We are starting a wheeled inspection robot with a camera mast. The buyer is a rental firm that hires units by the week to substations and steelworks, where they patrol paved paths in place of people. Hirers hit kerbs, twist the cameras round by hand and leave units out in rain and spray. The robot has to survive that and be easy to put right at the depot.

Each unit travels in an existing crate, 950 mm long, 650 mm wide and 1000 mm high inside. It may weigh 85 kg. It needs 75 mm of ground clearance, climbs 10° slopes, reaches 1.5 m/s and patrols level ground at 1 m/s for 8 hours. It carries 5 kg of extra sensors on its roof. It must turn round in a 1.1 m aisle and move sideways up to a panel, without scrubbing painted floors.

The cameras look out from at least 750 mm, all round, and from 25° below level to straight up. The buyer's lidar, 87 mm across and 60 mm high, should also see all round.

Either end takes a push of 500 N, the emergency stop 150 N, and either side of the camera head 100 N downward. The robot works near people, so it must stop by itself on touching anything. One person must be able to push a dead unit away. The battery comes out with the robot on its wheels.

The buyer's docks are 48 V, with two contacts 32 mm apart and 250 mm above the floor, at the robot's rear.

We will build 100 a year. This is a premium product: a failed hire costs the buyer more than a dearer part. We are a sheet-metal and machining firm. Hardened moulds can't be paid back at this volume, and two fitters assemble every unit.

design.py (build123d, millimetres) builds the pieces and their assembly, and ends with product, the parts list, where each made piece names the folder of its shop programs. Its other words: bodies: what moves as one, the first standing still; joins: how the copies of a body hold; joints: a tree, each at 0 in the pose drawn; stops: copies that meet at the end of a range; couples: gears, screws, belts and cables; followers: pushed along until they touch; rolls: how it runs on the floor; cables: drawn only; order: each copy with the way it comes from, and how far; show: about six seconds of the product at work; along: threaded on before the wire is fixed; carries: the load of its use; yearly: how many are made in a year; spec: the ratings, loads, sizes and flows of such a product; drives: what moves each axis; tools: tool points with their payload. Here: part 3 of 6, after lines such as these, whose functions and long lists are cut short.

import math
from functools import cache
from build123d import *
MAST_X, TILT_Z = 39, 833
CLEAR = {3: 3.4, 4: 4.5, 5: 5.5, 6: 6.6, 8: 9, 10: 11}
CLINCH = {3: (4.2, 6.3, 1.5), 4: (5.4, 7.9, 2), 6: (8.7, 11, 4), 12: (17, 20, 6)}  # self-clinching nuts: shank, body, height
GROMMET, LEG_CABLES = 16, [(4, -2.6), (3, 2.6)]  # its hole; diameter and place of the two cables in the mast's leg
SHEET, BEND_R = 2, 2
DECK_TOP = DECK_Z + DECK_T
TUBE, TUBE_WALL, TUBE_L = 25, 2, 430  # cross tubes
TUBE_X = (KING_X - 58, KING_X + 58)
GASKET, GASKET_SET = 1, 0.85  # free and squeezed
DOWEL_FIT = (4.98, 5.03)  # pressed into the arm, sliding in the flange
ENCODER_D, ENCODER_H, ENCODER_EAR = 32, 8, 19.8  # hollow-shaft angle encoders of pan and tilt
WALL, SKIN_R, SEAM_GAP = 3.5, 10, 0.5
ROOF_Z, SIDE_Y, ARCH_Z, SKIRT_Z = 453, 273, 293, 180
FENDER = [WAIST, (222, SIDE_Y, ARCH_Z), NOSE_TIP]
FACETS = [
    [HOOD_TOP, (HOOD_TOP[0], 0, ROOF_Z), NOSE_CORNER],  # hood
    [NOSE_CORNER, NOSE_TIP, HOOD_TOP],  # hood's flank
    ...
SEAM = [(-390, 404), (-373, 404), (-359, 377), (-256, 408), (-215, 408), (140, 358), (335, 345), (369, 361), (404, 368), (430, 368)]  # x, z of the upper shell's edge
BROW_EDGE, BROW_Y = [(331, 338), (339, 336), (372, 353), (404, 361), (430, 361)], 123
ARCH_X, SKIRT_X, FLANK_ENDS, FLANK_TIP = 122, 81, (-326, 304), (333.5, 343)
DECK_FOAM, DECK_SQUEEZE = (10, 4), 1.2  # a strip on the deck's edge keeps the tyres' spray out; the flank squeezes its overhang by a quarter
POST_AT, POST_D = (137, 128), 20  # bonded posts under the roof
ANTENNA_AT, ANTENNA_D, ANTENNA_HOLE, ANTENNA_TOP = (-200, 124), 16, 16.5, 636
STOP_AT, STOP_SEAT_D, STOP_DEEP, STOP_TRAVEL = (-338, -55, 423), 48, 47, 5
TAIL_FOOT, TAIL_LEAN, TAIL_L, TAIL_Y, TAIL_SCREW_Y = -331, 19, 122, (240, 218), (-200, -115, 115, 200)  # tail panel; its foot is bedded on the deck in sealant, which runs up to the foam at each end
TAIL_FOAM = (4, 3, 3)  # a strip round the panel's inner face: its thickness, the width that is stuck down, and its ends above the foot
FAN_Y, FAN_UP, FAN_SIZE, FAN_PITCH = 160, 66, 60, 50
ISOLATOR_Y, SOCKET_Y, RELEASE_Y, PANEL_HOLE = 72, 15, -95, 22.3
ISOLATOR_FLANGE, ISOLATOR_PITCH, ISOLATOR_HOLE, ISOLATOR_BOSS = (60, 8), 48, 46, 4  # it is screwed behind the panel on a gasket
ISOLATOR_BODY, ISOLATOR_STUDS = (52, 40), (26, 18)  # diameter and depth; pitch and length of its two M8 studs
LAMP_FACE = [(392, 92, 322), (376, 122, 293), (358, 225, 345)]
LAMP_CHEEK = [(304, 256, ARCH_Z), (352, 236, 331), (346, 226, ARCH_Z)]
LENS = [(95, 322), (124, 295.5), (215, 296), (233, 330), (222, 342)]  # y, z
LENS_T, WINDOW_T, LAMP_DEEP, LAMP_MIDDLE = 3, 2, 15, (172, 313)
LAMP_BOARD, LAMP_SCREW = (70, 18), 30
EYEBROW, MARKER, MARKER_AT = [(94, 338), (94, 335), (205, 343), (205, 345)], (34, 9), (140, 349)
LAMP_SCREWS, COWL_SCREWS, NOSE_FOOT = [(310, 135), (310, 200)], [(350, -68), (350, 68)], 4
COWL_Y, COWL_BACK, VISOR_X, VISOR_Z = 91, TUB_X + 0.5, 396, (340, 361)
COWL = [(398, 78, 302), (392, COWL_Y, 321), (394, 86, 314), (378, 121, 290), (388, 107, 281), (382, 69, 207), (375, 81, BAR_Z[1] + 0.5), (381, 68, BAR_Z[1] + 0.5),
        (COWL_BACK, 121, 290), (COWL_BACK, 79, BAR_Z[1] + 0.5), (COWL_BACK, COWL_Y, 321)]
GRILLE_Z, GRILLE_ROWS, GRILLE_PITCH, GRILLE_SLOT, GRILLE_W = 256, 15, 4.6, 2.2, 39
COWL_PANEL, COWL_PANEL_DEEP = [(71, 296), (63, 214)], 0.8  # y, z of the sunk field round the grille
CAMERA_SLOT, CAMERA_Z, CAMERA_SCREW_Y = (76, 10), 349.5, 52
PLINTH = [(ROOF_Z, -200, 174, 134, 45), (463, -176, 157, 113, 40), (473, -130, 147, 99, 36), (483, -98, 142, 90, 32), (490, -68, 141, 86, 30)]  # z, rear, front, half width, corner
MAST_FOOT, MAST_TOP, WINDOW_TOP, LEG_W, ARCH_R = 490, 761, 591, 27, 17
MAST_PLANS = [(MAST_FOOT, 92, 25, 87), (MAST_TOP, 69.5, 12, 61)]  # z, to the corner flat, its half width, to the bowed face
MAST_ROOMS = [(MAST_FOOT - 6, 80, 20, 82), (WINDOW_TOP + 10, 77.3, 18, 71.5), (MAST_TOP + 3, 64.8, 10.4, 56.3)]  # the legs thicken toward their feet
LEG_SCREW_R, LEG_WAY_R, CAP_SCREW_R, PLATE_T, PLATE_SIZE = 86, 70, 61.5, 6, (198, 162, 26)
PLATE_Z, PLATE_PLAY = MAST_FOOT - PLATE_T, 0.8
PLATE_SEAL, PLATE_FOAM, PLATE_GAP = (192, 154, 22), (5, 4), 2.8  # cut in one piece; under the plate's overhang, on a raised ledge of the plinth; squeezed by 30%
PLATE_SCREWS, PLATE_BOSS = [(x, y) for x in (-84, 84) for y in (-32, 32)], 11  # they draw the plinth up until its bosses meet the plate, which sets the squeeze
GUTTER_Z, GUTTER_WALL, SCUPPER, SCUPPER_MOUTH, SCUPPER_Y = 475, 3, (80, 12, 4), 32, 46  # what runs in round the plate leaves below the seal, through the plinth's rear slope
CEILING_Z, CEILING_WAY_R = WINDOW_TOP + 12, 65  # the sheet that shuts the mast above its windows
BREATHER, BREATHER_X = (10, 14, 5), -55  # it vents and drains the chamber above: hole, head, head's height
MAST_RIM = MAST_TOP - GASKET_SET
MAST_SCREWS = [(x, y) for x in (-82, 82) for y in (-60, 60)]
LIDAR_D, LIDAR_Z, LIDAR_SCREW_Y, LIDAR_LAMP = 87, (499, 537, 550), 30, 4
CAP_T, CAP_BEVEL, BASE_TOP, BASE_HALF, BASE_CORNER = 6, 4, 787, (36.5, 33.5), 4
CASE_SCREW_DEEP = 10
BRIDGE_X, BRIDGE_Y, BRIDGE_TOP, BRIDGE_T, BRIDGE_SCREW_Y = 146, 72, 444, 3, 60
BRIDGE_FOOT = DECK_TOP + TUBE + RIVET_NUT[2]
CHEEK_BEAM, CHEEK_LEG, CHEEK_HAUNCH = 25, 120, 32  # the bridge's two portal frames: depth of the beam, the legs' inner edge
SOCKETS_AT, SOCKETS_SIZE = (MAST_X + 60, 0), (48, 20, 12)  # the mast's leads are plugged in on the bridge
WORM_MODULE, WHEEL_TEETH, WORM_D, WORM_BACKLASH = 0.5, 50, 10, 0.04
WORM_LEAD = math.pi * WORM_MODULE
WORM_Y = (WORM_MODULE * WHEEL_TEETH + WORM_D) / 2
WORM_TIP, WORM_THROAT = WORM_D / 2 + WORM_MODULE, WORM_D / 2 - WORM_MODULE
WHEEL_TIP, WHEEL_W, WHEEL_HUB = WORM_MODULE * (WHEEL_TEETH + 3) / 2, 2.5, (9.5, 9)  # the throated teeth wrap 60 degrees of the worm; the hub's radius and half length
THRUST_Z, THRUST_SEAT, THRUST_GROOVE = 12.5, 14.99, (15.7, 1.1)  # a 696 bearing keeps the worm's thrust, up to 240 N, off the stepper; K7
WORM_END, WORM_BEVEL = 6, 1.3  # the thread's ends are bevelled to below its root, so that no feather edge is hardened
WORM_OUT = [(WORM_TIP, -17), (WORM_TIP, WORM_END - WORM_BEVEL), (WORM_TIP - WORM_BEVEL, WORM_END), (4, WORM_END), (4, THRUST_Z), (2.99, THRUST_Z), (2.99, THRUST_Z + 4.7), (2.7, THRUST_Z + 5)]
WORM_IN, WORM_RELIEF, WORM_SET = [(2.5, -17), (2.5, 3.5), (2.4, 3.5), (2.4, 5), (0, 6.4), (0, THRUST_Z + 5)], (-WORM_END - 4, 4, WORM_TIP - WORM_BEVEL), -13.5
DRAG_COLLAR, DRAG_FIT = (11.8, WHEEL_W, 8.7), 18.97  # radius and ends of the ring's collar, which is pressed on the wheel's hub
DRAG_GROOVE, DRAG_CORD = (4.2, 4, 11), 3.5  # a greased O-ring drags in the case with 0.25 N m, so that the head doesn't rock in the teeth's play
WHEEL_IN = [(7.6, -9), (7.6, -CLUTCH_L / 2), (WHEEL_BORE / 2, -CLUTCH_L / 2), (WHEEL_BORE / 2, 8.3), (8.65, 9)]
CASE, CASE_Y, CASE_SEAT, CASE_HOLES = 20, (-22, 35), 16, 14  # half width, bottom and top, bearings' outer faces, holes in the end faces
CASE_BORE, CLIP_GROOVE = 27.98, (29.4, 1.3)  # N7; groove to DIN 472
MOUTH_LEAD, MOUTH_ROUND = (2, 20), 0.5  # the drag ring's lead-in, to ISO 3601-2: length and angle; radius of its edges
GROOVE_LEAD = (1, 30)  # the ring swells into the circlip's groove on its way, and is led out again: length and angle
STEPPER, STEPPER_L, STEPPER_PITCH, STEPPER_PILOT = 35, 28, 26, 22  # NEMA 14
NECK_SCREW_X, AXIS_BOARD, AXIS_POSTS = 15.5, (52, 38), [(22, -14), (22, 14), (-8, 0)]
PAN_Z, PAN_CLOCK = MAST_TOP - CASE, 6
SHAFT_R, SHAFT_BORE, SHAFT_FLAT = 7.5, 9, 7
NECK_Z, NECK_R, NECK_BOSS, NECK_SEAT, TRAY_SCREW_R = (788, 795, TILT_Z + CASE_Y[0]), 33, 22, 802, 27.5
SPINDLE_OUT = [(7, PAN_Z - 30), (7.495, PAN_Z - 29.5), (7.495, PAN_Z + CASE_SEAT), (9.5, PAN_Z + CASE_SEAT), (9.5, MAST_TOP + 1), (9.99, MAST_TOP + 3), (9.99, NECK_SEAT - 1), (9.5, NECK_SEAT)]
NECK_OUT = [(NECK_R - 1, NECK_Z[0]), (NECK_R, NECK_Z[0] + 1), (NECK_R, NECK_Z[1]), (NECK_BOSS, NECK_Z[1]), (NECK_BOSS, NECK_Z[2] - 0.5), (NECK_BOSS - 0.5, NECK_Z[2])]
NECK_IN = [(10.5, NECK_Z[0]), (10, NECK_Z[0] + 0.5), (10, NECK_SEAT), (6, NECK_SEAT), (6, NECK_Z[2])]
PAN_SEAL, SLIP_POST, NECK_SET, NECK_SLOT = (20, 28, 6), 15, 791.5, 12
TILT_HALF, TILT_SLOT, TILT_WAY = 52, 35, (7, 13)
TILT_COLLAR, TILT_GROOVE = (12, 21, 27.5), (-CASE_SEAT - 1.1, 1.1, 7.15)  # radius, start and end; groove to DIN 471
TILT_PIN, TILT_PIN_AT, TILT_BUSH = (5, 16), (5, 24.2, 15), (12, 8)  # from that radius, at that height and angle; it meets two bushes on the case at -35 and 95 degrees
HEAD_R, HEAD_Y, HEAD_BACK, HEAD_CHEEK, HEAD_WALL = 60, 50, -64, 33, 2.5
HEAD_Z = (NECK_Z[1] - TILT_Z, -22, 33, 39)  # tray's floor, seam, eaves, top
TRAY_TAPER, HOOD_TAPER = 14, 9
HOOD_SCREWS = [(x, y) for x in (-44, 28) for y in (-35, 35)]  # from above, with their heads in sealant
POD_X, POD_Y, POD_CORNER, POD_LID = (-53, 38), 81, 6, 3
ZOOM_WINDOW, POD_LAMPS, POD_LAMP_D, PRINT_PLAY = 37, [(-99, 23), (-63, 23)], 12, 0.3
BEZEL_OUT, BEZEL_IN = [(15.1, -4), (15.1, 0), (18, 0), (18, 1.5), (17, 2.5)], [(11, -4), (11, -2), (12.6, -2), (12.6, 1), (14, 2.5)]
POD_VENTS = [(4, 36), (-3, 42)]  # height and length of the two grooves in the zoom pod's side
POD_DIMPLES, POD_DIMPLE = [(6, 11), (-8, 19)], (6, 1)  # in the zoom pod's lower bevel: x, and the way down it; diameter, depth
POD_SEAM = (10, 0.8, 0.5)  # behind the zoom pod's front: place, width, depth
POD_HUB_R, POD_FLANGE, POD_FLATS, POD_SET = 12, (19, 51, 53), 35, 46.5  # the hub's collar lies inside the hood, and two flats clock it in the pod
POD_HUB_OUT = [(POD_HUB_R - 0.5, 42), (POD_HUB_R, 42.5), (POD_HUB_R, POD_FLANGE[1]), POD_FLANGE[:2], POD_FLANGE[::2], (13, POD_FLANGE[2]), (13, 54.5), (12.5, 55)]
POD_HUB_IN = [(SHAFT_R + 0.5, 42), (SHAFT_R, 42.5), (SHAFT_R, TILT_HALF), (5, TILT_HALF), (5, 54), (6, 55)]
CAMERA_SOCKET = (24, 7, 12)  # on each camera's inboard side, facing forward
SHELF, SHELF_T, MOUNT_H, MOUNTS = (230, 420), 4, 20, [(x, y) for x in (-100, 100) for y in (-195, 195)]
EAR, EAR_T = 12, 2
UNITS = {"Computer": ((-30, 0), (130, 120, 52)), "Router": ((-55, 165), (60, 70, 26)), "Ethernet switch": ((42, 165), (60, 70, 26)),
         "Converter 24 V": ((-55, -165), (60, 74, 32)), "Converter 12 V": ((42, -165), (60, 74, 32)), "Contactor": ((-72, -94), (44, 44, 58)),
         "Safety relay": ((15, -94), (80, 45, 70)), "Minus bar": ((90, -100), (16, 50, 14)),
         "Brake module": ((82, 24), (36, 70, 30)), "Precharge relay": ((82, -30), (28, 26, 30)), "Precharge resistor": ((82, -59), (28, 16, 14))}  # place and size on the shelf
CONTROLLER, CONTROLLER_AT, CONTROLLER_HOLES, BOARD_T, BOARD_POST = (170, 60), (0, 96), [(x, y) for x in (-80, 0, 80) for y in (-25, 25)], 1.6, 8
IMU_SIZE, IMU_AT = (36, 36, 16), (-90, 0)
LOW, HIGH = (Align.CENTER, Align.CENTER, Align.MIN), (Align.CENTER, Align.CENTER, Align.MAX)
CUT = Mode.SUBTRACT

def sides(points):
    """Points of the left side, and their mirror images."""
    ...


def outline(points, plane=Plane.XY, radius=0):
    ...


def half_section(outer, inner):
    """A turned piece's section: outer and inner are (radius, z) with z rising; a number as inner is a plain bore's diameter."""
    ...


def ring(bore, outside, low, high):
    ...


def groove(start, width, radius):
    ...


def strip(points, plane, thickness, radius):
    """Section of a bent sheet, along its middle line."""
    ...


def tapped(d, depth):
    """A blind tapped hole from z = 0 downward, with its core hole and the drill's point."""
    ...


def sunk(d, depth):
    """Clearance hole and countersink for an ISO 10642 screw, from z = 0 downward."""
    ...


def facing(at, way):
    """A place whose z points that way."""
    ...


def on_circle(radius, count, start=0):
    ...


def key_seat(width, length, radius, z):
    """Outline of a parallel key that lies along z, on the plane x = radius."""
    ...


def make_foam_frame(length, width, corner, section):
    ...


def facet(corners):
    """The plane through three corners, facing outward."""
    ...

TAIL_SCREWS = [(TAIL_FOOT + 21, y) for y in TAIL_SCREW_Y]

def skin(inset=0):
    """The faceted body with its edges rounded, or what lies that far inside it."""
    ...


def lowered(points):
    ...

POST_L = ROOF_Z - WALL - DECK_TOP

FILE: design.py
def make_roof_post():
    with BuildPart() as post:
        revolve(half_section([(7, 0), (7, POST_L - 12), (POST_D / 2 + 2, POST_L - 3), (POST_D / 2 + 2, POST_L)], [(3, 0), (3, 12), (0, 12), (0, POST_L)]), Axis.Z)
    return post.part


def make_stop_seat():
    """A level cup for the stop button, let into the tail slope; its flange is bonded on top of the roof, where a push presses it down."""
    with BuildPart() as flange:
        with Locations(STOP_AT):
            Cylinder(STOP_SEAT_D / 2 + 5, 60)
        for corners in FACETS[2:4]:  # it follows the rear deck and the tail slope
            split(bisect_by=facet(corners).offset(2.5), keep=Keep.BOTTOM)
        add(skin(), mode=CUT)
    with BuildPart() as seat:
        with Locations((*STOP_AT[:2], STOP_AT[2] - 3)):
            Cylinder(STOP_SEAT_D / 2 - 0.2, 30, align=LOW)
        add(skin(), mode=Mode.INTERSECT)
        add(flange.part)
        with Locations(STOP_AT):
            Cylinder(STOP_SEAT_D / 2 - 3, 40, align=LOW, mode=CUT)
            Cylinder(PANEL_HOLE / 2, 60, mode=CUT)
            Box(40, 8, 20, align=(Align.MAX, Align.CENTER, Align.MIN), mode=CUT)  # rain leaves the cup here
        with Locations((*STOP_AT[:2], STOP_AT[2] - 3)):
            Cylinder(STOP_SEAT_D / 2 - 3, 40, align=HIGH, mode=CUT)
    return seat.part


LEAN = math.radians(TAIL_LEAN)
TAIL = Location(Plane((TAIL_FOOT, 0, DECK_TOP + SHEET / 2), x_dir=(0, -1, 0), z_dir=(-math.cos(LEAN), 0, -math.sin(LEAN))))  # the panel's middle plane, z outward


def make_tail_panel():
    low = DECK_TOP + SHEET / 2
    with BuildPart() as panel:
        extrude(strip([(TAIL_FOOT + 31, low), (TAIL_FOOT, low), (TAIL_FOOT - TAIL_L * math.sin(LEAN), low + TAIL_L * math.cos(LEAN))], Plane.XZ, SHEET, BEND_R), TAIL_Y[0], both=True)
        with BuildSketch(Plane(TAIL)):
            for s in (1, -1):
                add(outline([(s * TAIL_Y[0], 12), (s * TAIL_Y[0], TAIL_L), (s * TAIL_Y[1], TAIL_L)]))
            with Locations((-FAN_Y, FAN_UP), (FAN_Y, FAN_UP)):
                for k in range(-3, 4):
                    with Locations((0, 7 * k)):
                        SlotOverall(2 * math.sqrt(27 ** 2 - (7 * k) ** 2), 4)
                with GridLocations(FAN_PITCH, FAN_PITCH, 2, 2):
                    Circle(CLEAR[4] / 2)
            with Locations(*[(-y, FAN_UP) for y in (SOCKET_Y, RELEASE_Y)]):
                Circle(PANEL_HOLE / 2)
            with Locations((-ISOLATOR_Y, FAN_UP)):
                Circle(ISOLATOR_HOLE / 2)
                with GridLocations(ISOLATOR_PITCH, ISOLATOR_PITCH, 2, 2):
                    Circle(CLEAR[4] / 2)
        extrude(amount=SHEET, both=True, mode=CUT)
        with Locations(*[(x, y, low) for x, y in TAIL_SCREWS]):
            Cylinder(CLEAR[4] / 2, 2 * SHEET, mode=CUT)
    return panel.part


def make_tail_seal():
    """Overhangs the panel's sides and top; flanks and roof squeeze the overhang by a third."""
    thick, stuck, foot = TAIL_FOAM
    inner = Plane(TAIL).offset(-SHEET / 2)
    both = lambda half: [*half, *[(-x, y) for x, y in reversed(half)]]
    with BuildPart() as seal:
        extrude(outline(both([(SIDE_Y, foot), (SIDE_Y, TAIL_L + 20)]), inner), -thick, dir=inner.z_dir)
        extrude(outline(both([(TAIL_Y[0] - stuck, 0), (TAIL_Y[1] - stuck, TAIL_L - stuck)]), inner), -thick, dir=inner.z_dir, mode=CUT)
        add(skin(WALL - DECK_SQUEEZE), mode=Mode.INTERSECT)
    return seal.part


# ================================================================ nose
def on_lamp(y, z):
    plane = facet(LAMP_FACE)
    n, o = plane.z_dir, plane.origin
    return Vector(o.X - (n.Y * (y - o.Y) + n.Z * (z - o.Z)) / n.X, y, z)


LAMP = Plane(on_lamp(*LAMP_MIDDLE), x_dir=on_lamp(LAMP_MIDDLE[0] + 1, LAMP_MIDDLE[1]) - on_lamp(*LAMP_MIDDLE), z_dir=facet(LAMP_FACE).z_dir)


def flat_on_lamp(points):
    return [tuple(LAMP.to_local_coords(on_lamp(y, z)))[:2] for y, z in points]


def lens_section(grow=0):
    with BuildSketch() as sketch:
        add(outline(flat_on_lamp(LENS)))
        if grow:
            offset(amount=grow, kind=Kind.INTERSECTION)
        fillet(sketch.vertices(), 1.5)
    return sketch.sketch


def brow_section():
    return outline([*BROW_EDGE, *reversed(lowered(SEAM[7:])), *lowered(SEAM[6:7]), (FLANK_TIP[0] + SEAM_GAP, FLANK_TIP[1])], Plane.XZ)


def lamp_block(inset):
    with BuildPart() as block:
        with Locations((280, COWL_Y + SEAM_GAP + inset, DECK_TOP + inset)):
            Box(140, 180, 80, align=Align.MIN)
        for corners, more in ((LAMP_FACE, 0), (LAMP_CHEEK, 0), (FENDER, 0.5)):
            split(bisect_by=facet(corners).offset(-inset - more), keep=Keep.BOTTOM)
    return block.part


def make_lamp_housing(side=1):
    cheek, marker = COWL[3], flat_on_lamp([MARKER_AT])[0]
    with BuildPart() as housing:
        add(lamp_block(0))
        add(lamp_block(3), mode=CUT)
        with BuildSketch(LAMP.offset(-1)):  # the lamp's chamber
            add(lens_section(1))
        extrude(amount=-LAMP_DEEP - 6)
        with BuildSketch(LAMP.offset(-1)):
            with Locations(marker):
                RectangleRounded(MARKER[0] + 5, MARKER[1] + 5, 2)
        extrude(amount=-4)
        add(lamp_block(0), mode=Mode.INTERSECT)
        extrude(outline([(FLANK_ENDS[1] + 0.5, DECK_TOP), *BROW_EDGE, (BROW_EDGE[-1][0], DECK_TOP)], Plane.XZ), 300, both=True, mode=Mode.INTERSECT)
        extrude(outline([(COWL_Y + SEAM_GAP, 321 + SEAM_GAP), (cheek[1] + SEAM_GAP, cheek[2] + SEAM_GAP), (COWL_Y, cheek[2])], Plane.YZ.offset(COWL_BACK - 1)), 60, dir=(1, 0, 0), mode=CUT)
        with BuildSketch(Plane.XY.offset(DECK_TOP)):
            add(outline([(300, 124), (330, 124), (330, 211), (300, 211)]))
        extrude(amount=NOSE_FOOT)
        with Locations(*[(x, y, DECK_TOP) for x, y in LAMP_SCREWS]):
            Cylinder(CLEAR[4] / 2, 10, mode=CUT)
        with BuildSketch(LAMP.offset(-1)):
            add(outline(flat_on_lamp(EYEBROW)))
        extrude(amount=3)
        with BuildSketch(LAMP):
            add(lens_section(0.4))
        extrude(amount=-LENS_T, mode=CUT)
        with BuildSketch(LAMP):
            add(lens_section(-3))
        extrude(amount=-LAMP_DEEP, mode=CUT)
        with BuildSketch(LAMP):
            with Locations(marker):
                RectangleRounded(MARKER[0] + 0.8, MARKER[1] + 0.8, 2)
        extrude(amount=-2, mode=CUT)
        with Locations(LAMP.offset(-LAMP_DEEP).location):
            with GridLocations(2 * LAMP_SCREW, 0, 2, 1):
                Hole(2, 8)  # for M3 inserts
            Box(12, 9, 30, mode=CUT)  # the lamp's plug
        if side < 0:
            mirror(about=Plane.XZ, mode=Mode.REPLACE)
    return housing.part


def make_lens():
    with BuildPart() as lens:
        extrude(lens_section(), LENS_T, dir=(0, 0, 1))
    return lens.part


def make_flat(length, width, corner, thickness, holes=(), d=3.2):
    """Windows, plates and bare boards."""
    with BuildPart() as flat:
        with BuildSketch():
            RectangleRounded(length, width, corner)
            if holes:
                with Locations(*holes):
                    Circle(d / 2, mode=CUT)
        extrude(amount=thickness)
    return flat.part


def make_marker_window():
    return make_flat(*MARKER, 2, WINDOW_T)  # a dark pane with no sensor behind it


def make_lamp_board():
    return make_flat(*LAMP_BOARD, 2, BOARD_T, LAMP_HOLES)


def make_axis_board():
    return make_flat(*AXIS_BOARD, 2, BOARD_T, AXIS_HOLES)


def make_controller_board():
    return make_flat(*CONTROLLER, 3, BOARD_T, CONTROLLER_HOLES)


def brow(plan):
    """The bright rim under the hood's edge, within that plan."""
    with BuildPart() as rim:
        extrude(brow_section(), 300, both=True)
        add(skin(), mode=Mode.INTERSECT)
        extrude(outline(plan), 400, dir=(0, 0, 1), mode=Mode.INTERSECT)
    return rim.part


def make_brow(side=1):
    with BuildPart() as rim:
        add(brow([(440, BROW_Y + SEAM_GAP), (384, BROW_Y + SEAM_GAP), (344, 212), (320, 222), (320, SIDE_Y), (440, SIDE_Y)]))
        if side < 0:
            mirror(about=Plane.XZ, mode=Mode.REPLACE)
    return rim.part

def make_nose_cowl():
    room = [(394, 76, 301), (388, COWL_Y - 4, 319), (375, 116, 289), (384.5, 104, 281), (378.5, 67, 210), (373, 78, 209), (350, 116, 289), (350, 76, 209), (350, COWL_Y - 4, 319)]
    low, high = VISOR_Z
    (x1, _, z1), (x0, _, z0) = COWL[0], COWL[5]
    field = [(x0 + (x1 - x0) * (z - z0) / (z1 - z0), y, z) for y, z in sides(COWL_PANEL)]
    front = facet(field[:3])
    with BuildPart() as cowl:
        ConvexPolyhedron(sides(COWL), align=None)
        extrude(outline([tuple(front.to_local_coords(Vector(p)))[:2] for p in field], front, 3), COWL_PANEL_DEEP, both=True, mode=CUT)
        extrude(outline([(COWL_BACK, 314), (393, 314), (391, 319), (391, low - 2), (VISOR_X + 2, low - 1), (VISOR_X + 2, low), (VISOR_X, low), (VISOR_X, high + 1),
                         (VISOR_X - 7, high + 1), (VISOR_X - 7, low - 1), (COWL_BACK, low - 1)], Plane.XZ), COWL_Y, both=True)
        add(brow(sides([(440, BROW_Y), (VISOR_X - 7, BROW_Y)])))
        ConvexPolyhedron(sides(room), align=None, mode=CUT)
        with Locations((COWL_BACK, 0, low - 4)):
            Box(58, 2 * COWL_Y - 8, 24, align=HIGH, mode=CUT)
        with BuildSketch(Plane.XY.offset(DECK_TOP)):  # the ledge that lies on the deck
            add(outline(sides([(342, 60), (342, 80), (COWL_BACK + 1, 88), (COWL_BACK + 1, 114), (378, 114), (388, 88), (391, 60)])))
            with Locations(*COWL_SCREWS):
                Circle(CLEAR[4] / 2, mode=CUT)
        extrude(amount=NOSE_FOOT)
        with BuildSketch(Plane.YZ.offset(378)):
            for k in range(GRILLE_ROWS):
                up = (k - (GRILLE_ROWS - 1) / 2) * GRILLE_PITCH
                length = GRILLE_W * (1 - (abs(up) / 44) ** 4) - 2
                with Locations((2 + length / 2, GRILLE_Z + up), (-2 - length / 2, GRILLE_Z + up)):
                    Rectangle(length, GRILLE_SLOT)
            with Locations((0, CAMERA_Z)):
                RectangleRounded(CAMERA_SLOT[0] + 2, CAMERA_SLOT[1] + 2, 3)
        extrude(amount=30, mode=CUT)
        with Locations(*[facing((VISOR_X - 7, y, CAMERA_Z), (-1, 0, 0)) for y in (-CAMERA_SCREW_Y, CAMERA_SCREW_Y)]):
            Hole(2, 5.5)  # for M3 inserts
    return cowl.part


def make_visor():
    with BuildPart() as visor:
        with BuildSketch():
            Rectangle(2 * COWL_Y, VISOR_Z[1] - VISOR_Z[0] - 2)
            RectangleRounded(*CAMERA_SLOT, 3, mode=CUT)
        extrude(amount=WINDOW_T)
    return visor.part


def make_front_camera():
    with BuildPart() as camera:
        Box(90, 19, 20, align=HIGH)
        Box(2 * CAMERA_SCREW_Y + 10, 12, 2, align=HIGH)
        with BuildSketch():
            RectangleRounded(*CAMERA_SLOT, 3)
        extrude(amount=6)
        with GridLocations(2 * CAMERA_SCREW_Y, 0, 2, 1):
            Hole(CLEAR[3] / 2, 2)
    return camera.part


# ================================================================ plinth and mast
def plate_plan(size, grow, z):
    length, width, corner = size
    with BuildSketch(Plane((MAST_X, 0, z))) as plan:
        RectangleRounded(length + 2 * grow, width + 2 * grow, corner + grow)
    return plan.sketch


def make_plinth():
    ledge, under = PLATE_Z - PLATE_GAP, GUTTER_Z - GUTTER_WALL
    scuppers = [(MAST_X - (PLATE_SEAL[0] + SCUPPER[0]) / 2, s * SCUPPER_Y, GUTTER_Z) for s in (1, -1)]
    with BuildPart() as room:
        for z, rear, front, half, corner in PLINTH[:-1]:
            with BuildSketch(Plane.XY.offset(z - 2)):
                with Locations(((rear + front + 8) / 2, 0)):
                    RectangleRounded(front - rear - 22, 2 * half - 14, corner - 5)
        loft(ruled=True)
        extrude(plate_plan(PLATE_SIZE, PLATE_PLAY + GUTTER_WALL, under), MAST_FOOT - under, mode=CUT)
        with Locations(*[(x, y, under) for x, y, _ in scuppers]):
            Box(SCUPPER[0] + 2 * GUTTER_WALL, SCUPPER[1] + 2 * GUTTER_WALL, MAST_FOOT - under, align=LOW, mode=CUT)
    with BuildPart() as gutter:
        extrude(plate_plan(PLATE_SIZE, PLATE_PLAY, GUTTER_Z), MAST_FOOT - GUTTER_Z)
        with Locations(*scuppers):
            Box(*SCUPPER, align=LOW)
            with Locations(((SCUPPER_MOUTH - SCUPPER[0]) / 2, 0)):
                Box(SCUPPER_MOUTH, SCUPPER[1], MAST_FOOT - GUTTER_Z, align=LOW)
        extrude(plate_plan(PLATE_SEAL, 0.5, GUTTER_Z), ledge - GUTTER_Z, mode=CUT)
    with BuildPart() as plinth:
        for z, rear, front, half, corner in PLINTH:
            with BuildSketch(Plane.XY.offset(z)):
                with Locations(((rear + front) / 2, 0)):
                    RectangleRounded(front - rear, 2 * half, corner)
        loft()
        add(room.part, mode=CUT)
        add(gutter.part, mode=CUT)
        extrude(plate_plan(PLATE_SEAL, -PLATE_FOAM[0] - 0.5, under), ledge - under, mode=CUT)
        for x, y in PLATE_SCREWS:
            with Locations((MAST_X + x + math.copysign(PLATE_BOSS / 2, x), y, under)):
                Box(PLATE_BOSS / 2, PLATE_BOSS - 2, ledge - under, align=LOW)
            with Locations((MAST_X + x, y, PLATE_Z)):
                Cylinder(PLATE_BOSS / 2, PLATE_Z - under, align=HIGH)
                Hole(2.5, 8)  # for an M4 insert
    return plinth.part


def make_plate_seal():
    """Cut in one piece, and drawn at its free height."""
    return make_foam_frame(*PLATE_SEAL, PLATE_FOAM)


LEG_WAY = on_circle(LEG_WAY_R, 4, 45)[1]


def make_mast_plate():
    """The lidar, the mast's feet and the heads of the eight screws are bedded in sealant, so rain passes none of its holes."""
    with BuildPart() as plate:
        with BuildSketch():
            RectangleRounded(*PLATE_SIZE)
            with Locations(*on_circle(LEG_SCREW_R, 4, 45)):
                Circle(CLEAR[5] / 2, mode=CUT)
            with GridLocations(0, 2 * LIDAR_SCREW_Y, 1, 2):
                Circle(CLEAR[5] / 2, mode=CUT)
            Circle(9, mode=CUT)  # the lidar's plug
            with Locations(LEG_WAY):
                Circle(GROMMET / 2, mode=CUT)
        extrude(amount=PLATE_T)
        with Locations(*[(x, y, PLATE_T) for x, y in MAST_SCREWS]):
            add(sunk(6, PLATE_T), mode=CUT)
        with Locations(*[(x, y, PLATE_T) for x, y in PLATE_SCREWS]):
            add(sunk(4, PLATE_T), mode=CUT)
    return plate.part


def mast_plan(z, flat, half, bow):
    """Four bowed faces between four corner flats."""
    near, far = (flat - half) / math.sqrt(2), (flat + half) / math.sqrt(2)
    with BuildSketch(Plane.XY.offset(z)) as plan:
        with BuildLine():
            for c, s in ((1, 0), (0, 1), (-1, 0), (0, -1)):
                a, b, d, e = [(c * x - s * y, s * x + c * y) for x, y in ((far, -near), (bow, 0), (far, near), (near, far))]
                ThreePointArc(a, b, d)
                Line(d, e)
        make_face()
    return plan.sketch


def mast_room():
    """What the core leaves: the inside, less four bosses under the cap, and the four windows."""
    with BuildPart() as windows:
        with Locations((0, 0, WINDOW_TOP)):
            Box(300, 300, 150, align=HIGH)
        for turn in (45, 135):
            with BuildSketch(Plane.XZ.rotated((0, 0, turn))) as leg:
                with Locations((0, WINDOW_TOP)):
                    Rectangle(LEG_W, 320)
                    Rectangle(100, 20, align=(Align.CENTER, Align.MIN))
                fillet([v for v in leg.vertices() if abs(v.Y - WINDOW_TOP) < 1 and abs(v.X) < LEG_W], ARCH_R)
            extrude(amount=220, both=True, mode=CUT)
    with BuildPart() as room:
        loft([mast_plan(*p) for p in MAST_ROOMS], ruled=True)
        with Locations((0, 0, MAST_TOP + 3)):
            with PolarLocations(CAP_SCREW_R, 4, 45):
                add(mast_boss(), mode=CUT)
        add(windows.part)
    return room.part


def mast_boss_plan():
    return outline(sides([(-4.5, 4), (8, 15)]), radius=3)


def mast_boss():
    with BuildPart() as boss:
        extrude(mast_boss_plan(), 34, dir=(0, 0, -1))
        split(bisect_by=Plane((0, 0, -24), z_dir=(1, 0, 1)))
    return boss.part


def make_mast():
    with BuildPart() as mast:
        loft([mast_plan(*p) for p in MAST_PLANS], ruled=True)
        add(mast_room(), mode=CUT)
        split(bisect_by=Plane.XY.offset(MAST_RIM), keep=Keep.BOTTOM)
        with Locations(*[(x, y, MAST_RIM) for x, y in on_circle(CAP_SCREW_R, 4, 45)]):
            add(tapped(4, 12), mode=CUT)
        with Locations(*[facing((x, y, MAST_FOOT), (0, 0, -1)) for x, y in on_circle(LEG_SCREW_R, 4, 45)]):
            add(tapped(5, 12), mode=CUT)
    return mast.part


def make_cap_gasket():
    """It covers the mast's rim and bosses, and is drawn at its free thickness."""
    with BuildPart() as gasket:
        with BuildSketch():
            add(mast_plan(0, *MAST_PLANS[1][1:]))
            add(mast_plan(0, *MAST_ROOMS[-1][1:]), mode=CUT)
            with PolarLocations(CAP_SCREW_R, 4, 45):
                add(mast_boss_plan())
                Circle(CLEAR[4] / 2, mode=CUT)
            add(mast_plan(0, *MAST_PLANS[1][1:]), mode=Mode.INTERSECT)
        extrude(amount=GASKET)
    return gasket.part


def make_breather():
    """Flush with the ceiling's top, so that the last drop leaves."""
    hole, head, high = BREATHER
    with BuildPart() as plug:
        revolve(half_section([(head / 2, -high), (head / 2, 0), (hole / 2 - 0.15, 0), (hole / 2 - 0.15, SHEET)], hole / 2), Axis.Z)
    return plug.part


def make_mast_ceiling():
    (low, *wide), (high, *narrow) = MAST_ROOMS[1:]
    flat, half, bow = [a + (b - a) * (CEILING_Z + SHEET - low) / (high - low) for a, b in zip(wide, narrow)]
    with BuildPart() as ceiling:
        extrude(mast_plan(0, flat - 0.1, half, bow - 0.1), SHEET, dir=(0, 0, 1))
        with Locations(on_circle(CEILING_WAY_R, 4, 45)[1]):
            Hole(GROMMET / 2)
        with Locations((BREATHER_X, 0)):
            Hole(BREATHER[0] / 2)
    return ceiling.part


CASE_SCREWS = on_circle(CASE_HOLES * math.sqrt(2), 4, 45 + PAN_CLOCK)


def base_plan(half):
    a = half - BASE_CORNER
    return [(half, -a), (half, a), (a, half), (-a, half), (-half, a), (-half, -a), (-a, -half), (a, -half)]


def make_mast_cap():
    with BuildPart() as cap:
        extrude(mast_plan(*MAST_PLANS[1]), CAP_T, dir=(0, 0, 1))
        chamfer(cap.faces().sort_by(Axis.Z)[-1].edges(), CAP_BEVEL)
        loft([outline(base_plan(h), Plane.XY.offset(z)) for h, z in zip(BASE_HALF, (MAST_TOP + CAP_T, BASE_TOP))], ruled=True)
        with Locations((0, 0, BASE_TOP)):
            CounterBoreHole(11, PAN_SEAL[1] / 2, PAN_SEAL[2])
            with Locations(*CASE_SCREWS):
                CounterBoreHole(CLEAR[4] / 2, 4, CASE_SCREW_DEEP)
        with Locations(*[(x, y, MAST_TOP + CAP_T) for x, y in on_circle(CAP_SCREW_R, 4, 45)]):
            Hole(CLEAR[4] / 2, CAP_T)
    return cap.part


def make_lidar():
    low, high, top = [z - MAST_FOOT for z in LIDAR_Z]
    r = LIDAR_D / 2
    with BuildPart() as lidar:
        revolve(half_section([(r, 0), (r, low), (r - 6, low), (r - 6, high), (r, high), (r, top - 2), (r - 2, top)], 0), Axis.Z)
        with Locations(Rot(0, 0, 222) * Pos(r, 0, 0)):
            Box(14, 14, low - 3, align=LOW)  # cable outlet
        with Locations((0, 0, top)):
            with PolarLocations(r - 3, 12):
                Box(8, 5, 4, mode=CUT)  # cooling notches
        with Locations(facing((0, -r, high + LIDAR_LAMP), (0, -1, 0))):
            Hole(LIDAR_LAMP / 2, 1.5)  # the status lamp's eye
        with GridLocations(0, 2 * LIDAR_SCREW_Y, 1, 2):
            Cylinder(2.5, 8, align=LOW, mode=CUT)
    return lidar.part


def make_antenna():
    with BuildPart() as antenna:
        revolve(half_section([(8, -14), (8, 0), (10, 0), (10, 2), (ANTENNA_D / 2, 3), (ANTENNA_D / 2, ANTENNA_TOP - ROOF_Z - 1), (ANTENNA_D / 2 - 1, ANTENNA_TOP - ROOF_Z)], 0), Axis.Z)
    return antenna.part


def make_panel_unit(collar, height, depth):
    """A 22 mm panel unit: its collar stands on z = 0, its thread and terminals lie behind."""
    with BuildPart() as unit:
        revolve(half_section([(9, -depth), (9, -14), (11, -14), (11, 0), (collar / 2, 0), (collar / 2, height - 1), (collar / 2 - 1, height)], 0), Axis.Z)
    return unit.part


def make_stop_button():
    with BuildPart() as button:
        add(make_panel_unit(29.5, 11, STOP_DEEP))
        with Locations((0, 0, 11)):
            Hole(8.05, STOP_TRAVEL + 2)
    return button.part


def make_stop_head():
    with BuildPart() as head:
        revolve(half_section([(8, 9), (8, 20), (12, 24), (12, 31), (16, 33), (16, 39)], 0), Axis.Z)
        fillet(head.edges().sort_by(Axis.Z)[-1], 3)
    return head.part


def make_release_switch():
    with BuildPart() as switch:
        add(make_panel_unit(29, 10, 40))
        with Locations((0, 0, 10)):
            Hole(7.05, 16)
    return switch.part


def make_release_barrel():
    with BuildPart() as barrel:
        revolve(ring(0, 14, -6, 10), Axis.Z)
        with Locations((0, 0, 10)):
            Box(2, 8, 12, align=HIGH, mode=CUT)
    return barrel.part


def make_isolator():
    """The panel's outer face lies on z = 0."""
    (size, thick), (d, deep), (pitch, stud), seat = ISOLATOR_FLANGE, ISOLATOR_BODY, ISOLATOR_STUDS, -SHEET - GASKET_SET
    with BuildPart() as isolator:
        with BuildSketch(Plane.XY.offset(seat)):
            RectangleRounded(size, size, 7)
            with GridLocations(ISOLATOR_PITCH, ISOLATOR_PITCH, 2, 2):
                Circle(2, mode=CUT)
        extrude(amount=-thick)
        revolve(half_section([(d / 2, -deep), (d / 2, seat), (ISOLATOR_HOLE / 2 - 0.5, seat), (ISOLATOR_HOLE / 2 - 0.5, ISOLATOR_BOSS)], 0), Axis.Z)
        with Locations((0, 0, -deep)):
            with GridLocations(pitch, 0, 2, 1):
                Cylinder(9, stud, align=HIGH)  # stud, nut and lug under a boot
    return isolator.part


def make_isolator_knob():
    with BuildPart() as knob:
        Cylinder(20, 4, align=LOW)
        Box(10, 38, 18, align=LOW)
    return knob.part


def make_fan():
    with BuildPart() as fan:
        with BuildSketch():
            RectangleRounded(FAN_SIZE, FAN_SIZE, 4)
            Circle(28.5, mode=CUT)
            Circle(15.5)
            with GridLocations(FAN_PITCH, FAN_PITCH, 2, 2):
                Circle(2, mode=CUT)
        extrude(amount=25)
        with Locations((0, 0, 12)):
            with PolarLocations(22, 7):
                Box(14.5, 16, 1.2, rotation=(45, 0, 0))
    return fan.part


# ================================================================ pan and tilt
def lead_in(z, length, angle):
    """A cone that opens from the worm case's bore up to z."""
    return [(CASE_BORE / 2, z - length), (CASE_BORE / 2 + length * math.tan(math.radians(angle)), z)]


CASE_MOUTH, CASE_RAMP = lead_in(CASE, *MOUTH_LEAD), lead_in(CASE_SEAT, *GROOVE_LEAD)


def make_worm_case():
    low, high = CASE_Y
    with BuildPart() as case:
        with Locations((0, (low + high) / 2)):
            Box(2 * CASE, high - low, 2 * CASE)
        revolve(outline([(0, -CASE), (12.5, -CASE), (12.5, -CASE_SEAT), (CASE_BORE / 2, -CASE_SEAT), *CASE_RAMP, (CASE_BORE / 2, CASE_SEAT), *CASE_MOUTH, (0, CASE)], Plane.XZ), Axis.Z, mode=CUT)
        fillet(case.edges().filter_by(GeomType.CIRCLE).filter_by_position(Axis.Z, CASE_MOUTH[0][1], CASE), MOUTH_ROUND)
        revolve(ring(0, CLIP_GROOVE[0], CASE_SEAT, CASE_SEAT + CLIP_GROOVE[1]), Axis.Z, mode=CUT)
        with Locations(facing((-CASE, WORM_Y, 0), (-1, 0, 0))):
            CounterBoreHole(6.5, STEPPER_PILOT / 2 + 0.1, 2.5, 2 * CASE)  # with play, so that the stepper lines up on the worm
        with Locations(facing((CASE, WORM_Y, 0), (1, 0, 0))):
            Hole(THRUST_SEAT / 2, CASE - THRUST_Z)
        with Locations(facing((WORM_OUT[-1][1], WORM_Y, 0), (1, 0, 0))):
            Cylinder(THRUST_GROOVE[0] / 2, THRUST_GROOVE[1], align=LOW, mode=CUT)
        with Locations(facing((WORM_SET, high, 0), (0, 1, 0))):
            Hole(2, high - WORM_Y)  # to the worm's set screw
        with Locations(*[facing((CASE, WORM_Y + STEPPER_PITCH / 2, s * STEPPER_PITCH / 2), (1, 0, 0)) for s in (1, -1)]):
            CounterBoreHole(CLEAR[3] / 2, 3, 8.5, 2 * CASE)
        with Locations(*[facing((CASE, y, z), (1, 0, 0)) for y, z in AXIS_POSTS]):
            add(tapped(3, 6), mode=CUT)
        corners = on_circle(CASE_HOLES * math.sqrt(2), 4, 45)
        with Locations(*[(x, y, CASE) for x, y in corners]):
            add(tapped(4, 9.5), mode=CUT)
        with Locations(*[facing((x, y, -CASE), (0, 0, -1)) for x, y in corners]):
            add(tapped(3, 6), mode=CUT)
        with Locations(*[facing((x, low, 0), (0, -1, 0)) for x in (-NECK_SCREW_X, NECK_SCREW_X)]):
            add(tapped(4, 9), mode=CUT)
    return case.part


WORM_GAP = WORM_LEAD / 2 + WORM_BACKLASH  # the thread's gap at the pitch line


def make_worm():
    """One right-hand start; a gap lies on +x at z = 0."""
    flank, root = math.tan(math.radians(20)), WORM_D / 2 - 1.25 * WORM_MODULE
    gap = [(r, s * (WORM_GAP / 2 + (r - WORM_D / 2) * flank)) for r, s in ((root, -1), (WORM_TIP + 0.1, -1), (WORM_TIP + 0.1, 1), (root, 1))]
    with BuildPart() as turn:
        with BuildLine() as path:
            Helix(WORM_LEAD, WORM_LEAD, WORM_D / 2)
        sweep(outline(gap, Plane.XZ), path.line, is_frenet=True)
    with BuildPart() as worm:
        revolve(half_section(WORM_OUT, WORM_IN), Axis.Z)
        revolve(groove(*WORM_RELIEF), Axis.Z, mode=CUT)
        chamfer(worm.edges().filter_by(GeomType.CIRCLE).filter_by_position(Axis.Z, -WORM_END, -WORM_END).sort_by(SortBy.RADIUS)[-1], WORM_BEVEL - 0.1)
        for k in range(-5, 5):
            with Locations((0, 0, k * WORM_LEAD)):
                add(turn.part, mode=CUT)
        with Locations(facing((0, 0, WORM_SET), (1, 0, 0))):
            Cylinder(1.5, 10, align=LOW, mode=CUT)
    return worm.part


def worm_gap(wrap):
    """The wheel's tooth gap on +x, so many degrees round the worm from its middle plane."""
    turn = math.radians(wrap)
    z, shift, slope = WORM_D / 2 * math.sin(turn), WORM_D / 2 * (1 - math.cos(turn)), math.tan(math.radians(20)) * math.cos(turn)
    pitch = WORM_MODULE * WHEEL_TEETH / 2
    involute = lambda r: math.tan(a := math.acos(pitch * math.cos(math.atan(slope)) / r)) - a
    half = lambda r: (WORM_LEAD / 2 - 2 * shift * slope) / (2 * pitch) - involute(pitch) + involute(r)
    at = lambda r, s: (r * math.cos(a := WORM_LEAD * wrap / 360 / pitch + s * half(r)), r * math.sin(a))
    root, middle, tip = WORM_Y - math.sqrt((WORM_TIP + WORM_MODULE / 4) ** 2 - z * z), pitch + shift, pitch + shift + 1.2 * WORM_MODULE
    with BuildSketch(Plane.XY.offset(z)) as gap:
        with BuildLine():
            for s in (-1, 1):
                ThreePointArc(at(root, s), at(middle, s), at(tip, s))
            for r in (root, tip):
                Line(at(r, -1), at(r, 1))
        make_face()
    return gap.sketch


def make_worm_wheel():
    """Plunge-hobbed, so that its teeth bear on the worm along a line."""
    hub, end = WHEEL_HUB
    with BuildPart() as gap:
        loft([worm_gap(wrap) for wrap in (-32, -16, 0, 16, 32)])
    with BuildPart() as wheel:
        revolve(half_section([(hub, -end), (hub, -WHEEL_W), (WHEEL_TIP, -WHEEL_W), (WHEEL_TIP, WHEEL_W), (hub, WHEEL_W), (hub, end)], WHEEL_IN), Axis.Z)
        Torus(WORM_Y, WORM_THROAT, mode=CUT)
        with PolarLocations(0, WHEEL_TEETH, 180 / WHEEL_TEETH):
            add(gap.part, mode=CUT)
    return wheel.part


DRAG_OUT = [DRAG_COLLAR[:2], DRAG_COLLAR[::2]]
DRAG_IN = [(DRAG_FIT / 2 + 0.4, DRAG_COLLAR[1]), (DRAG_FIT / 2, DRAG_COLLAR[1] + 0.4), (DRAG_FIT / 2, DRAG_COLLAR[2])]


def make_drag_collar():
    with BuildPart() as collar:
        revolve(half_section(DRAG_OUT, DRAG_IN), Axis.Z)
        revolve(groove(*DRAG_GROOVE), Axis.Z, mode=CUT)
    return collar.part


def make_stepper():
    with BuildPart() as motor:
        Box(STEPPER, STEPPER, STEPPER_L, align=HIGH)
        chamfer(motor.edges().filter_by(Axis.Z), 3)
        Cylinder(STEPPER_PILOT / 2, 2, align=LOW)
        Cylinder(2.55, 2 * STEPPER_L - 6, mode=CUT)
        with GridLocations(STEPPER_PITCH, STEPPER_PITCH, 2, 2):
            Hole(1.5, 4)
    return motor.part


def shaft_flat(z):
    """The seat of a set screw, on -x."""
    with BuildPart() as flat:
        with Locations((-SHAFT_FLAT, 0, z)):
            Box(2, 12, 5, align=(Align.MAX, Align.CENTER, Align.CENTER))
    return flat.part


def make_pan_spindle():
    with BuildPart() as spindle:
        revolve(half_section(SPINDLE_OUT, SHAFT_BORE), Axis.Z)
        with Locations((0, 10.5, NECK_SET)):
            Box(12, 2, 5, mode=CUT)  # seat of the neck's set screw
    return spindle.part


TILT_OUT = [(7, -TILT_HALF), (7.495, 0.5 - TILT_HALF), (7.495, CASE_SEAT), (9.25, CASE_SEAT), (9.25, TILT_COLLAR[1]), TILT_COLLAR[:2], TILT_COLLAR[::2], (7.495, TILT_COLLAR[2]),
            (7.495, TILT_HALF - 0.5), (7, TILT_HALF)]
TILT_STOP = Rot(0, 0, TILT_PIN_AT[2]) * facing((TILT_PIN_AT[0], 0, TILT_PIN_AT[1]), (1, 0, 0))
TILT_FLATS = (-POD_SET, POD_SET)


def make_tilt_shaft():
    with BuildPart() as shaft:
        revolve(half_section(TILT_OUT, SHAFT_BORE), Axis.Z)
        revolve(groove(*TILT_GROOVE), Axis.Z, mode=CUT)
        for z in TILT_FLATS:
            add(shaft_flat(z), mode=CUT)
        with Locations(TILT_STOP * Pos(0, 0, -TILT_PIN_AT[0])):
            Cylinder(DOWEL_FIT[0] / 2, 2 * TILT_COLLAR[0], align=LOW, mode=CUT)
        extrude(key_seat(*TILT_WAY, -SHAFT_R, TILT_SLOT), SHAFT_R, mode=CUT)  # the cameras' cables enter here
    return shaft.part


def make_neck():
    with BuildPart() as neck:
        revolve(half_section(NECK_OUT, NECK_IN), Axis.Z)
        with Locations((0, 0, NECK_Z[2])):
            Box(NECK_SLOT, 2 * NECK_R, NECK_Z[2] - NECK_SEAT - 1, align=HIGH, mode=CUT)
        with Locations(*[facing((x, 0, NECK_Z[0]), (0, 0, -1)) for x in (-NECK_SCREW_X, NECK_SCREW_X)]):
            CounterBoreHole(CLEAR[4] / 2, 4, 5)
        with Locations(*[(x, y, NECK_Z[1]) for x, y in on_circle(TRAY_SCREW_R, 4, 45)]):
            Hole(1.5, NECK_Z[1] - NECK_Z[0])
        with Locations(Rot(0, 0, PAN_CLOCK) * facing((0, NECK_R, NECK_SET), (0, 1, 0))):
            CounterBoreHole(2, 2.25, 12, NECK_R)
    return neck.part


def make_slip_ring():
    with BuildPart() as body:
        revolve(half_section([(11, -30), (11, -2), (24, -2), (24, 0)], [(0, -30), (0, -20), (4.6, -20), (4.6, 0)]), Axis.Z)
        with GridLocations(2 * ENCODER_EAR, 0, 2, 1):
            Hole(CLEAR[3] / 2, 2)
    return body.part


def head_plan(z, taper=0, wall=0):
    """The middle housing: a round front between two cheeks, flat sides, a rounded back. The front tapers most."""
    r, y, cheek = HEAD_R - taper - wall, HEAD_Y - taper / 3 - wall, HEAD_CHEEK * (1 - (taper + wall) / HEAD_R)
    nose, back, corner = math.sqrt(r * r - cheek * cheek), HEAD_BACK + taper / 3 + wall, 14 - wall
    with BuildSketch(Plane.XY.offset(z)) as plan:
        with BuildLine():
            ThreePointArc((nose, -cheek), (r, 0), (nose, cheek))
            for s in (1, -1):
                Polyline((nose, s * cheek), (POD_X[1] - (taper + wall) / 2, s * y), (back + corner, s * y))
                RadiusArc((back + corner, s * y), (back, s * (y - corner)), -s * corner)
            Line((back, y - corner), (back, corner - y))
        make_face()
    return plan.sketch


def shaft_slot(play):
    with BuildSketch(Plane.XZ) as slot:
        Circle(POD_HUB_R + 1 - play)
        Rectangle(2 * (POD_HUB_R + 1 - play), -HEAD_Z[1], align=(Align.CENTER, Align.MAX))
    return slot.sketch


def make_head_hood():
    _, seam, eaves, top = HEAD_Z
    with BuildPart() as hood:
        loft([head_plan(seam), head_plan(eaves), head_plan(top, HOOD_TAPER)], ruled=True)
        loft([head_plan(seam - 1, 0, HEAD_WALL), head_plan(eaves - 1.5, 0, HEAD_WALL), head_plan(top - HEAD_WALL, HOOD_TAPER - 2, HEAD_WALL)], ruled=True, mode=CUT)
        with Locations(*[(x, y, top) for x, y in HOOD_SCREWS]):
            add(sunk(3, HEAD_WALL), mode=CUT)
        extrude(shaft_slot(0), 2 * HEAD_Y, both=True, mode=CUT)
    return hood.part


def make_head_tray():
    low, seam = HEAD_Z[:2]
    with BuildPart() as whole:
        loft([head_plan(low, TRAY_TAPER), head_plan(seam)], ruled=True)
    with BuildPart() as tray:
        add(whole.part)
        loft([head_plan(low + HEAD_WALL, TRAY_TAPER - 1, HEAD_WALL), head_plan(seam + 1, 0, HEAD_WALL)], ruled=True, mode=CUT)
        with Locations(*[(x, y, seam) for x, y in HOOD_SCREWS]):
            Cylinder(5.5, seam - low, align=HIGH)
        add(whole.part, mode=Mode.INTERSECT)
        with Locations(*[(x, y, HEAD_Z[3] - HEAD_WALL) for x, y in HOOD_SCREWS]):  # posts for the hood
            Cylinder(4.5, HEAD_Z[3] - HEAD_WALL - seam, align=HIGH)
            Hole(2, 8)  # for M3 inserts
        for s in (1, -1):  # tongues close the hood's slots under the shaft
            with BuildSketch(Plane.XZ.offset(s * (HEAD_Y - 1.2))):
                add(Plane.XZ.to_local_coords(shaft_slot(0.5)))
                Circle(POD_HUB_R + 1, mode=CUT)
                Rectangle(30, 13, mode=CUT)
            extrude(amount=1.1, both=True)
        with Locations((0, 0, low + HEAD_WALL)):
            Hole(NECK_BOSS + PRINT_PLAY)
            with PolarLocations(TRAY_SCREW_R, 4, 45):
                Hole(CLEAR[3] / 2)
    return tray.part


def pod_section(points, x, inset=0):
    with BuildSketch(Plane.YZ.offset(x)) as sketch:
        add(outline(points))
        if inset:
            offset(amount=-inset, kind=Kind.INTERSECTION)
        fillet(sketch.vertices(), POD_CORNER - inset)
    return sketch.sketch


def make_pod(points, screws):
    side = 1 if points[0][0] > 0 else -1
    rear, front = POD_X[0] + POD_LID, POD_X[1]
    (flange, mouth, floor), (behind, seam, deep) = POD_FLANGE, POD_SEAM
    with BuildPart() as groove_round:
        extrude(pod_section(points, front - behind - seam, -1), seam, dir=(1, 0, 0))
        extrude(pod_section(points, front - behind - seam, deep), seam, dir=(1, 0, 0), mode=CUT)
    with BuildPart() as pod:
        loft([pod_section(points, rear), pod_section(points, front - 10), pod_section(points, front, 1.5)], ruled=True)
        extrude(pod_section(points, rear, 3), front - rear - 5, dir=(1, 0, 0), mode=CUT)
        with Locations(*[facing((rear, y, z), (1, 0, 0)) for y, z in screws]):
            Cylinder(5.2, 10, align=LOW)
            Cylinder(2, 8, align=LOW, mode=CUT)  # for M3 inserts
        with Locations(facing((0, side * mouth, 0), (0, side, 0))):
            with Locations((0, 0, floor - mouth)):
                Cylinder(flange + 2, POD_HUB_OUT[-1][1] - floor, align=LOW)
            Cylinder(POD_HUB_OUT[-2][0] + PRINT_PLAY, 10, mode=CUT)
        with BuildSketch(Plane.XZ.offset(-side * mouth)):
            Circle(flange + PRINT_PLAY)
            Rectangle(3 * flange, POD_FLATS + PRINT_PLAY, mode=Mode.INTERSECT)
        extrude(amount=floor - mouth, dir=(0, side, 0), mode=CUT)
        with Locations(facing((front, side * POD_Y, 0), (1, 0, 0))):
            if side < 0:
                CounterBoreHole(ZOOM_WINDOW / 2 - 2, ZOOM_WINDOW / 2 + PRINT_PLAY, 3, 6)
            else:
                Hole(BEZEL_OUT[0][0] + PRINT_PLAY, 6)
        if side < 0:
            add(groove_round.part, mode=CUT)
            with Locations(*[facing((front, y, z), (1, 0, 0)) for y, z in POD_LAMPS]):
                CounterBoreHole(POD_LAMP_D / 2 - 1 + PRINT_PLAY, POD_LAMP_D / 2 + PRINT_PLAY, 3, 6)
            for z, length in POD_VENTS:
                with Locations((rear + length / 2 - 2, points[2][0], z)):
                    Box(length, 2, 3, mode=CUT)
            edge, keel = Vector(0, *points[3]), Vector(0, *points[4])
            down = (keel - edge).normalized()
            with Locations(*[facing(edge + down * far + (x, 0, 0), down.cross(Vector(1, 0, 0))) for x, far in POD_DIMPLES]):
                Hole(POD_DIMPLE[0] / 2, POD_DIMPLE[1])
    return pod.part


def make_pod_lid(points, screws):
    side = 1 if points[0][0] > 0 else -1
    with BuildPart() as lid:
        extrude(pod_section(points, POD_X[0]), POD_LID, dir=(1, 0, 0))
        with Locations(*[facing((POD_X[0], y, z), (-1, 0, 0)) for y, z in [*screws, (side * POD_Y, -10), (side * POD_Y, 10)]]):
            Hole(CLEAR[3] / 2)
    return lid.part


def make_pod_lamp():
    r = POD_LAMP_D / 2
    with BuildPart() as lamp:
        revolve(half_section([(r - 1, -12), (r - 1, -3), (r, -3), (r, -0.5)], 0), Axis.Z)
    return lamp.part


def make_pod_hub():
    with BuildPart() as hub:
        revolve(half_section(POD_HUB_OUT, POD_HUB_IN), Axis.Z)
        Box(3 * POD_FLANGE[0], POD_FLATS, 2 * POD_FLANGE[2], align=LOW, mode=Mode.INTERSECT)
        with Locations(facing((0, 0, POD_SET), (-1, 0, 0))):
            Cylinder(2, 15, align=LOW, mode=CUT)
    return hub.part

def make_camera(width, height, length, lens, reach, inboard):
    """A block camera: its back stands on z = 0, with two M3 holes; the lens looks along z."""
    with BuildPart() as camera:
        Box(height, width, length, align=LOW)
        chamfer(camera.edges().filter_by(Axis.Z), 5)
        Cylinder(lens / 2, reach, align=LOW)
        with Locations((0, inboard * width / 2)):
            Box(CAMERA_SOCKET[0], 2 * CAMERA_SOCKET[1], CAMERA_SOCKET[2], align=LOW)
        with Locations((0, 0, reach)):
            Hole(lens / 2 - 3, 1.5)
        with GridLocations(20, 0, 2, 1):
            Cylinder(1.5, 6, align=LOW, mode=CUT)
    return camera.part


def make_thermal_bezel():
    with BuildPart() as bezel:
        revolve(half_section(BEZEL_OUT, BEZEL_IN), Axis.Z)
    return bezel.part


# ================================================================ electrics
def make_mast_bridge():
    half, foot = BRIDGE_T / 2, BRIDGE_FOOT + BRIDGE_T / 2
    top = BRIDGE_TOP - half
    leg = [(TUBE_X[0] + TUBE / 2, foot), (BRIDGE_X, foot), (BRIDGE_X, top)]
    with BuildPart() as bridge:
        extrude(strip([*leg, *[(-x, z) for x, z in reversed(leg)]], Plane.XZ, BRIDGE_T, BRIDGE_T), BRIDGE_Y, both=True)
        with BuildSketch(Plane.XY.offset(top)):
            with Locations((MAST_X, 0)):
                RectangleRounded(80, 80, 15)
                with Locations(*MAST_SCREWS):
                    Circle(CLINCH[6][0] / 2)
            with Locations(IMU_AT):
                with GridLocations(IMU_SIZE[0] + EAR, 0, 2, 1):
                    Circle(1.5)  # tapped M3
            with Locations(SOCKETS_AT):
                RectangleRounded(12, SOCKETS_SIZE[0] - 8, 3)
                with GridLocations(0, SOCKETS_SIZE[0] + EAR, 1, 2):
                    Circle(1.5)  # tapped M3
        extrude(amount=BRIDGE_T, both=True, mode=CUT)
        with Locations((0, 0, foot)):
            with GridLocations(2 * TUBE_X[0], 2 * BRIDGE_SCREW_Y, 2, 2):
                Cylinder(CLEAR[5] / 2, 2 * BRIDGE_T, mode=CUT)
        with BuildSketch(Plane.YZ):
            with Locations((0, (foot + top) / 2)):
                RectangleRounded(100, 70, 15)
        extrude(amount=BRIDGE_X + BRIDGE_T, both=True, mode=CUT)
    return bridge.part


def make_bridge_cheek():
    """Flat, in x and height: a portal frame, welded along the bridge's edge and out along its feet."""
    toe, side, under = TUBE_X[0] + TUBE / 2, BRIDGE_X + BRIDGE_T / 2, BRIDGE_TOP - CHEEK_BEAM
    half = [(CHEEK_LEG - CHEEK_HAUNCH, under), (CHEEK_LEG, under - CHEEK_HAUNCH), (CHEEK_LEG, BRIDGE_FOOT), (toe, BRIDGE_FOOT), (toe, BRIDGE_FOOT + 10), (side, under - CHEEK_HAUNCH), (side, BRIDGE_TOP)]
    with BuildPart() as cheek:
        extrude(outline([*half, *[(-x, z) for x, z in reversed(half)]], radius=4), BRIDGE_T, dir=(0, 0, 1))
    return cheek.part


UNIT_SCREWS = [(x + s * (size[0] + EAR) / 2, y) for (x, y), size in UNITS.values() for s in (-1, 1)]
CONTROLLER_POSTS = [(CONTROLLER_AT[0] + x, CONTROLLER_AT[1] + y) for x, y in CONTROLLER_HOLES]


def make_shelf():
    with BuildPart() as shelf:
        with BuildSketch():
            RectangleRounded(*SHELF, 8)
            for d, places in ((4, UNIT_SCREWS), (3, CONTROLLER_POSTS), (CLEAR[4], MOUNTS)):
                with Locations(*places):
                    Circle(d / 2, mode=CUT)
        extrude(amount=SHELF_T)
    return shelf.part


def make_rubber_mount():
    with BuildPart() as mount:
        Cylinder(7.5, MOUNT_H, align=LOW)
        Cylinder(2, 4, align=HIGH)
        with Locations((0, 0, MOUNT_H)):
            Hole(2, 6)
    return mount.part


def make_unit(size, fins=0, screw=4):
    """A boxed unit with a screw ear at each end and a socket strip on top."""
    l, w, h = size
    with BuildPart() as unit:
        Box(l, w, h, align=LOW)
        fillet(unit.edges().filter_by(Axis.Z), 2)
        Box(l + 2 * EAR, min(w - 4, 40), EAR_T, align=LOW)
        with GridLocations(l + EAR, 0, 2, 1):
            Cylinder(CLEAR[screw] / 2, EAR_T, align=LOW, mode=CUT)
        with Locations((0, 0, h)):
            if fins:
                with GridLocations(0, w / (fins + 1), 1, fins):
                    Box(l, w / (2 * fins + 2), 8, align=HIGH, mode=CUT)
            Box(*((0.8 * l, 12) if l >= w else (12, 0.8 * w)), 5, align=LOW)
    return unit.part
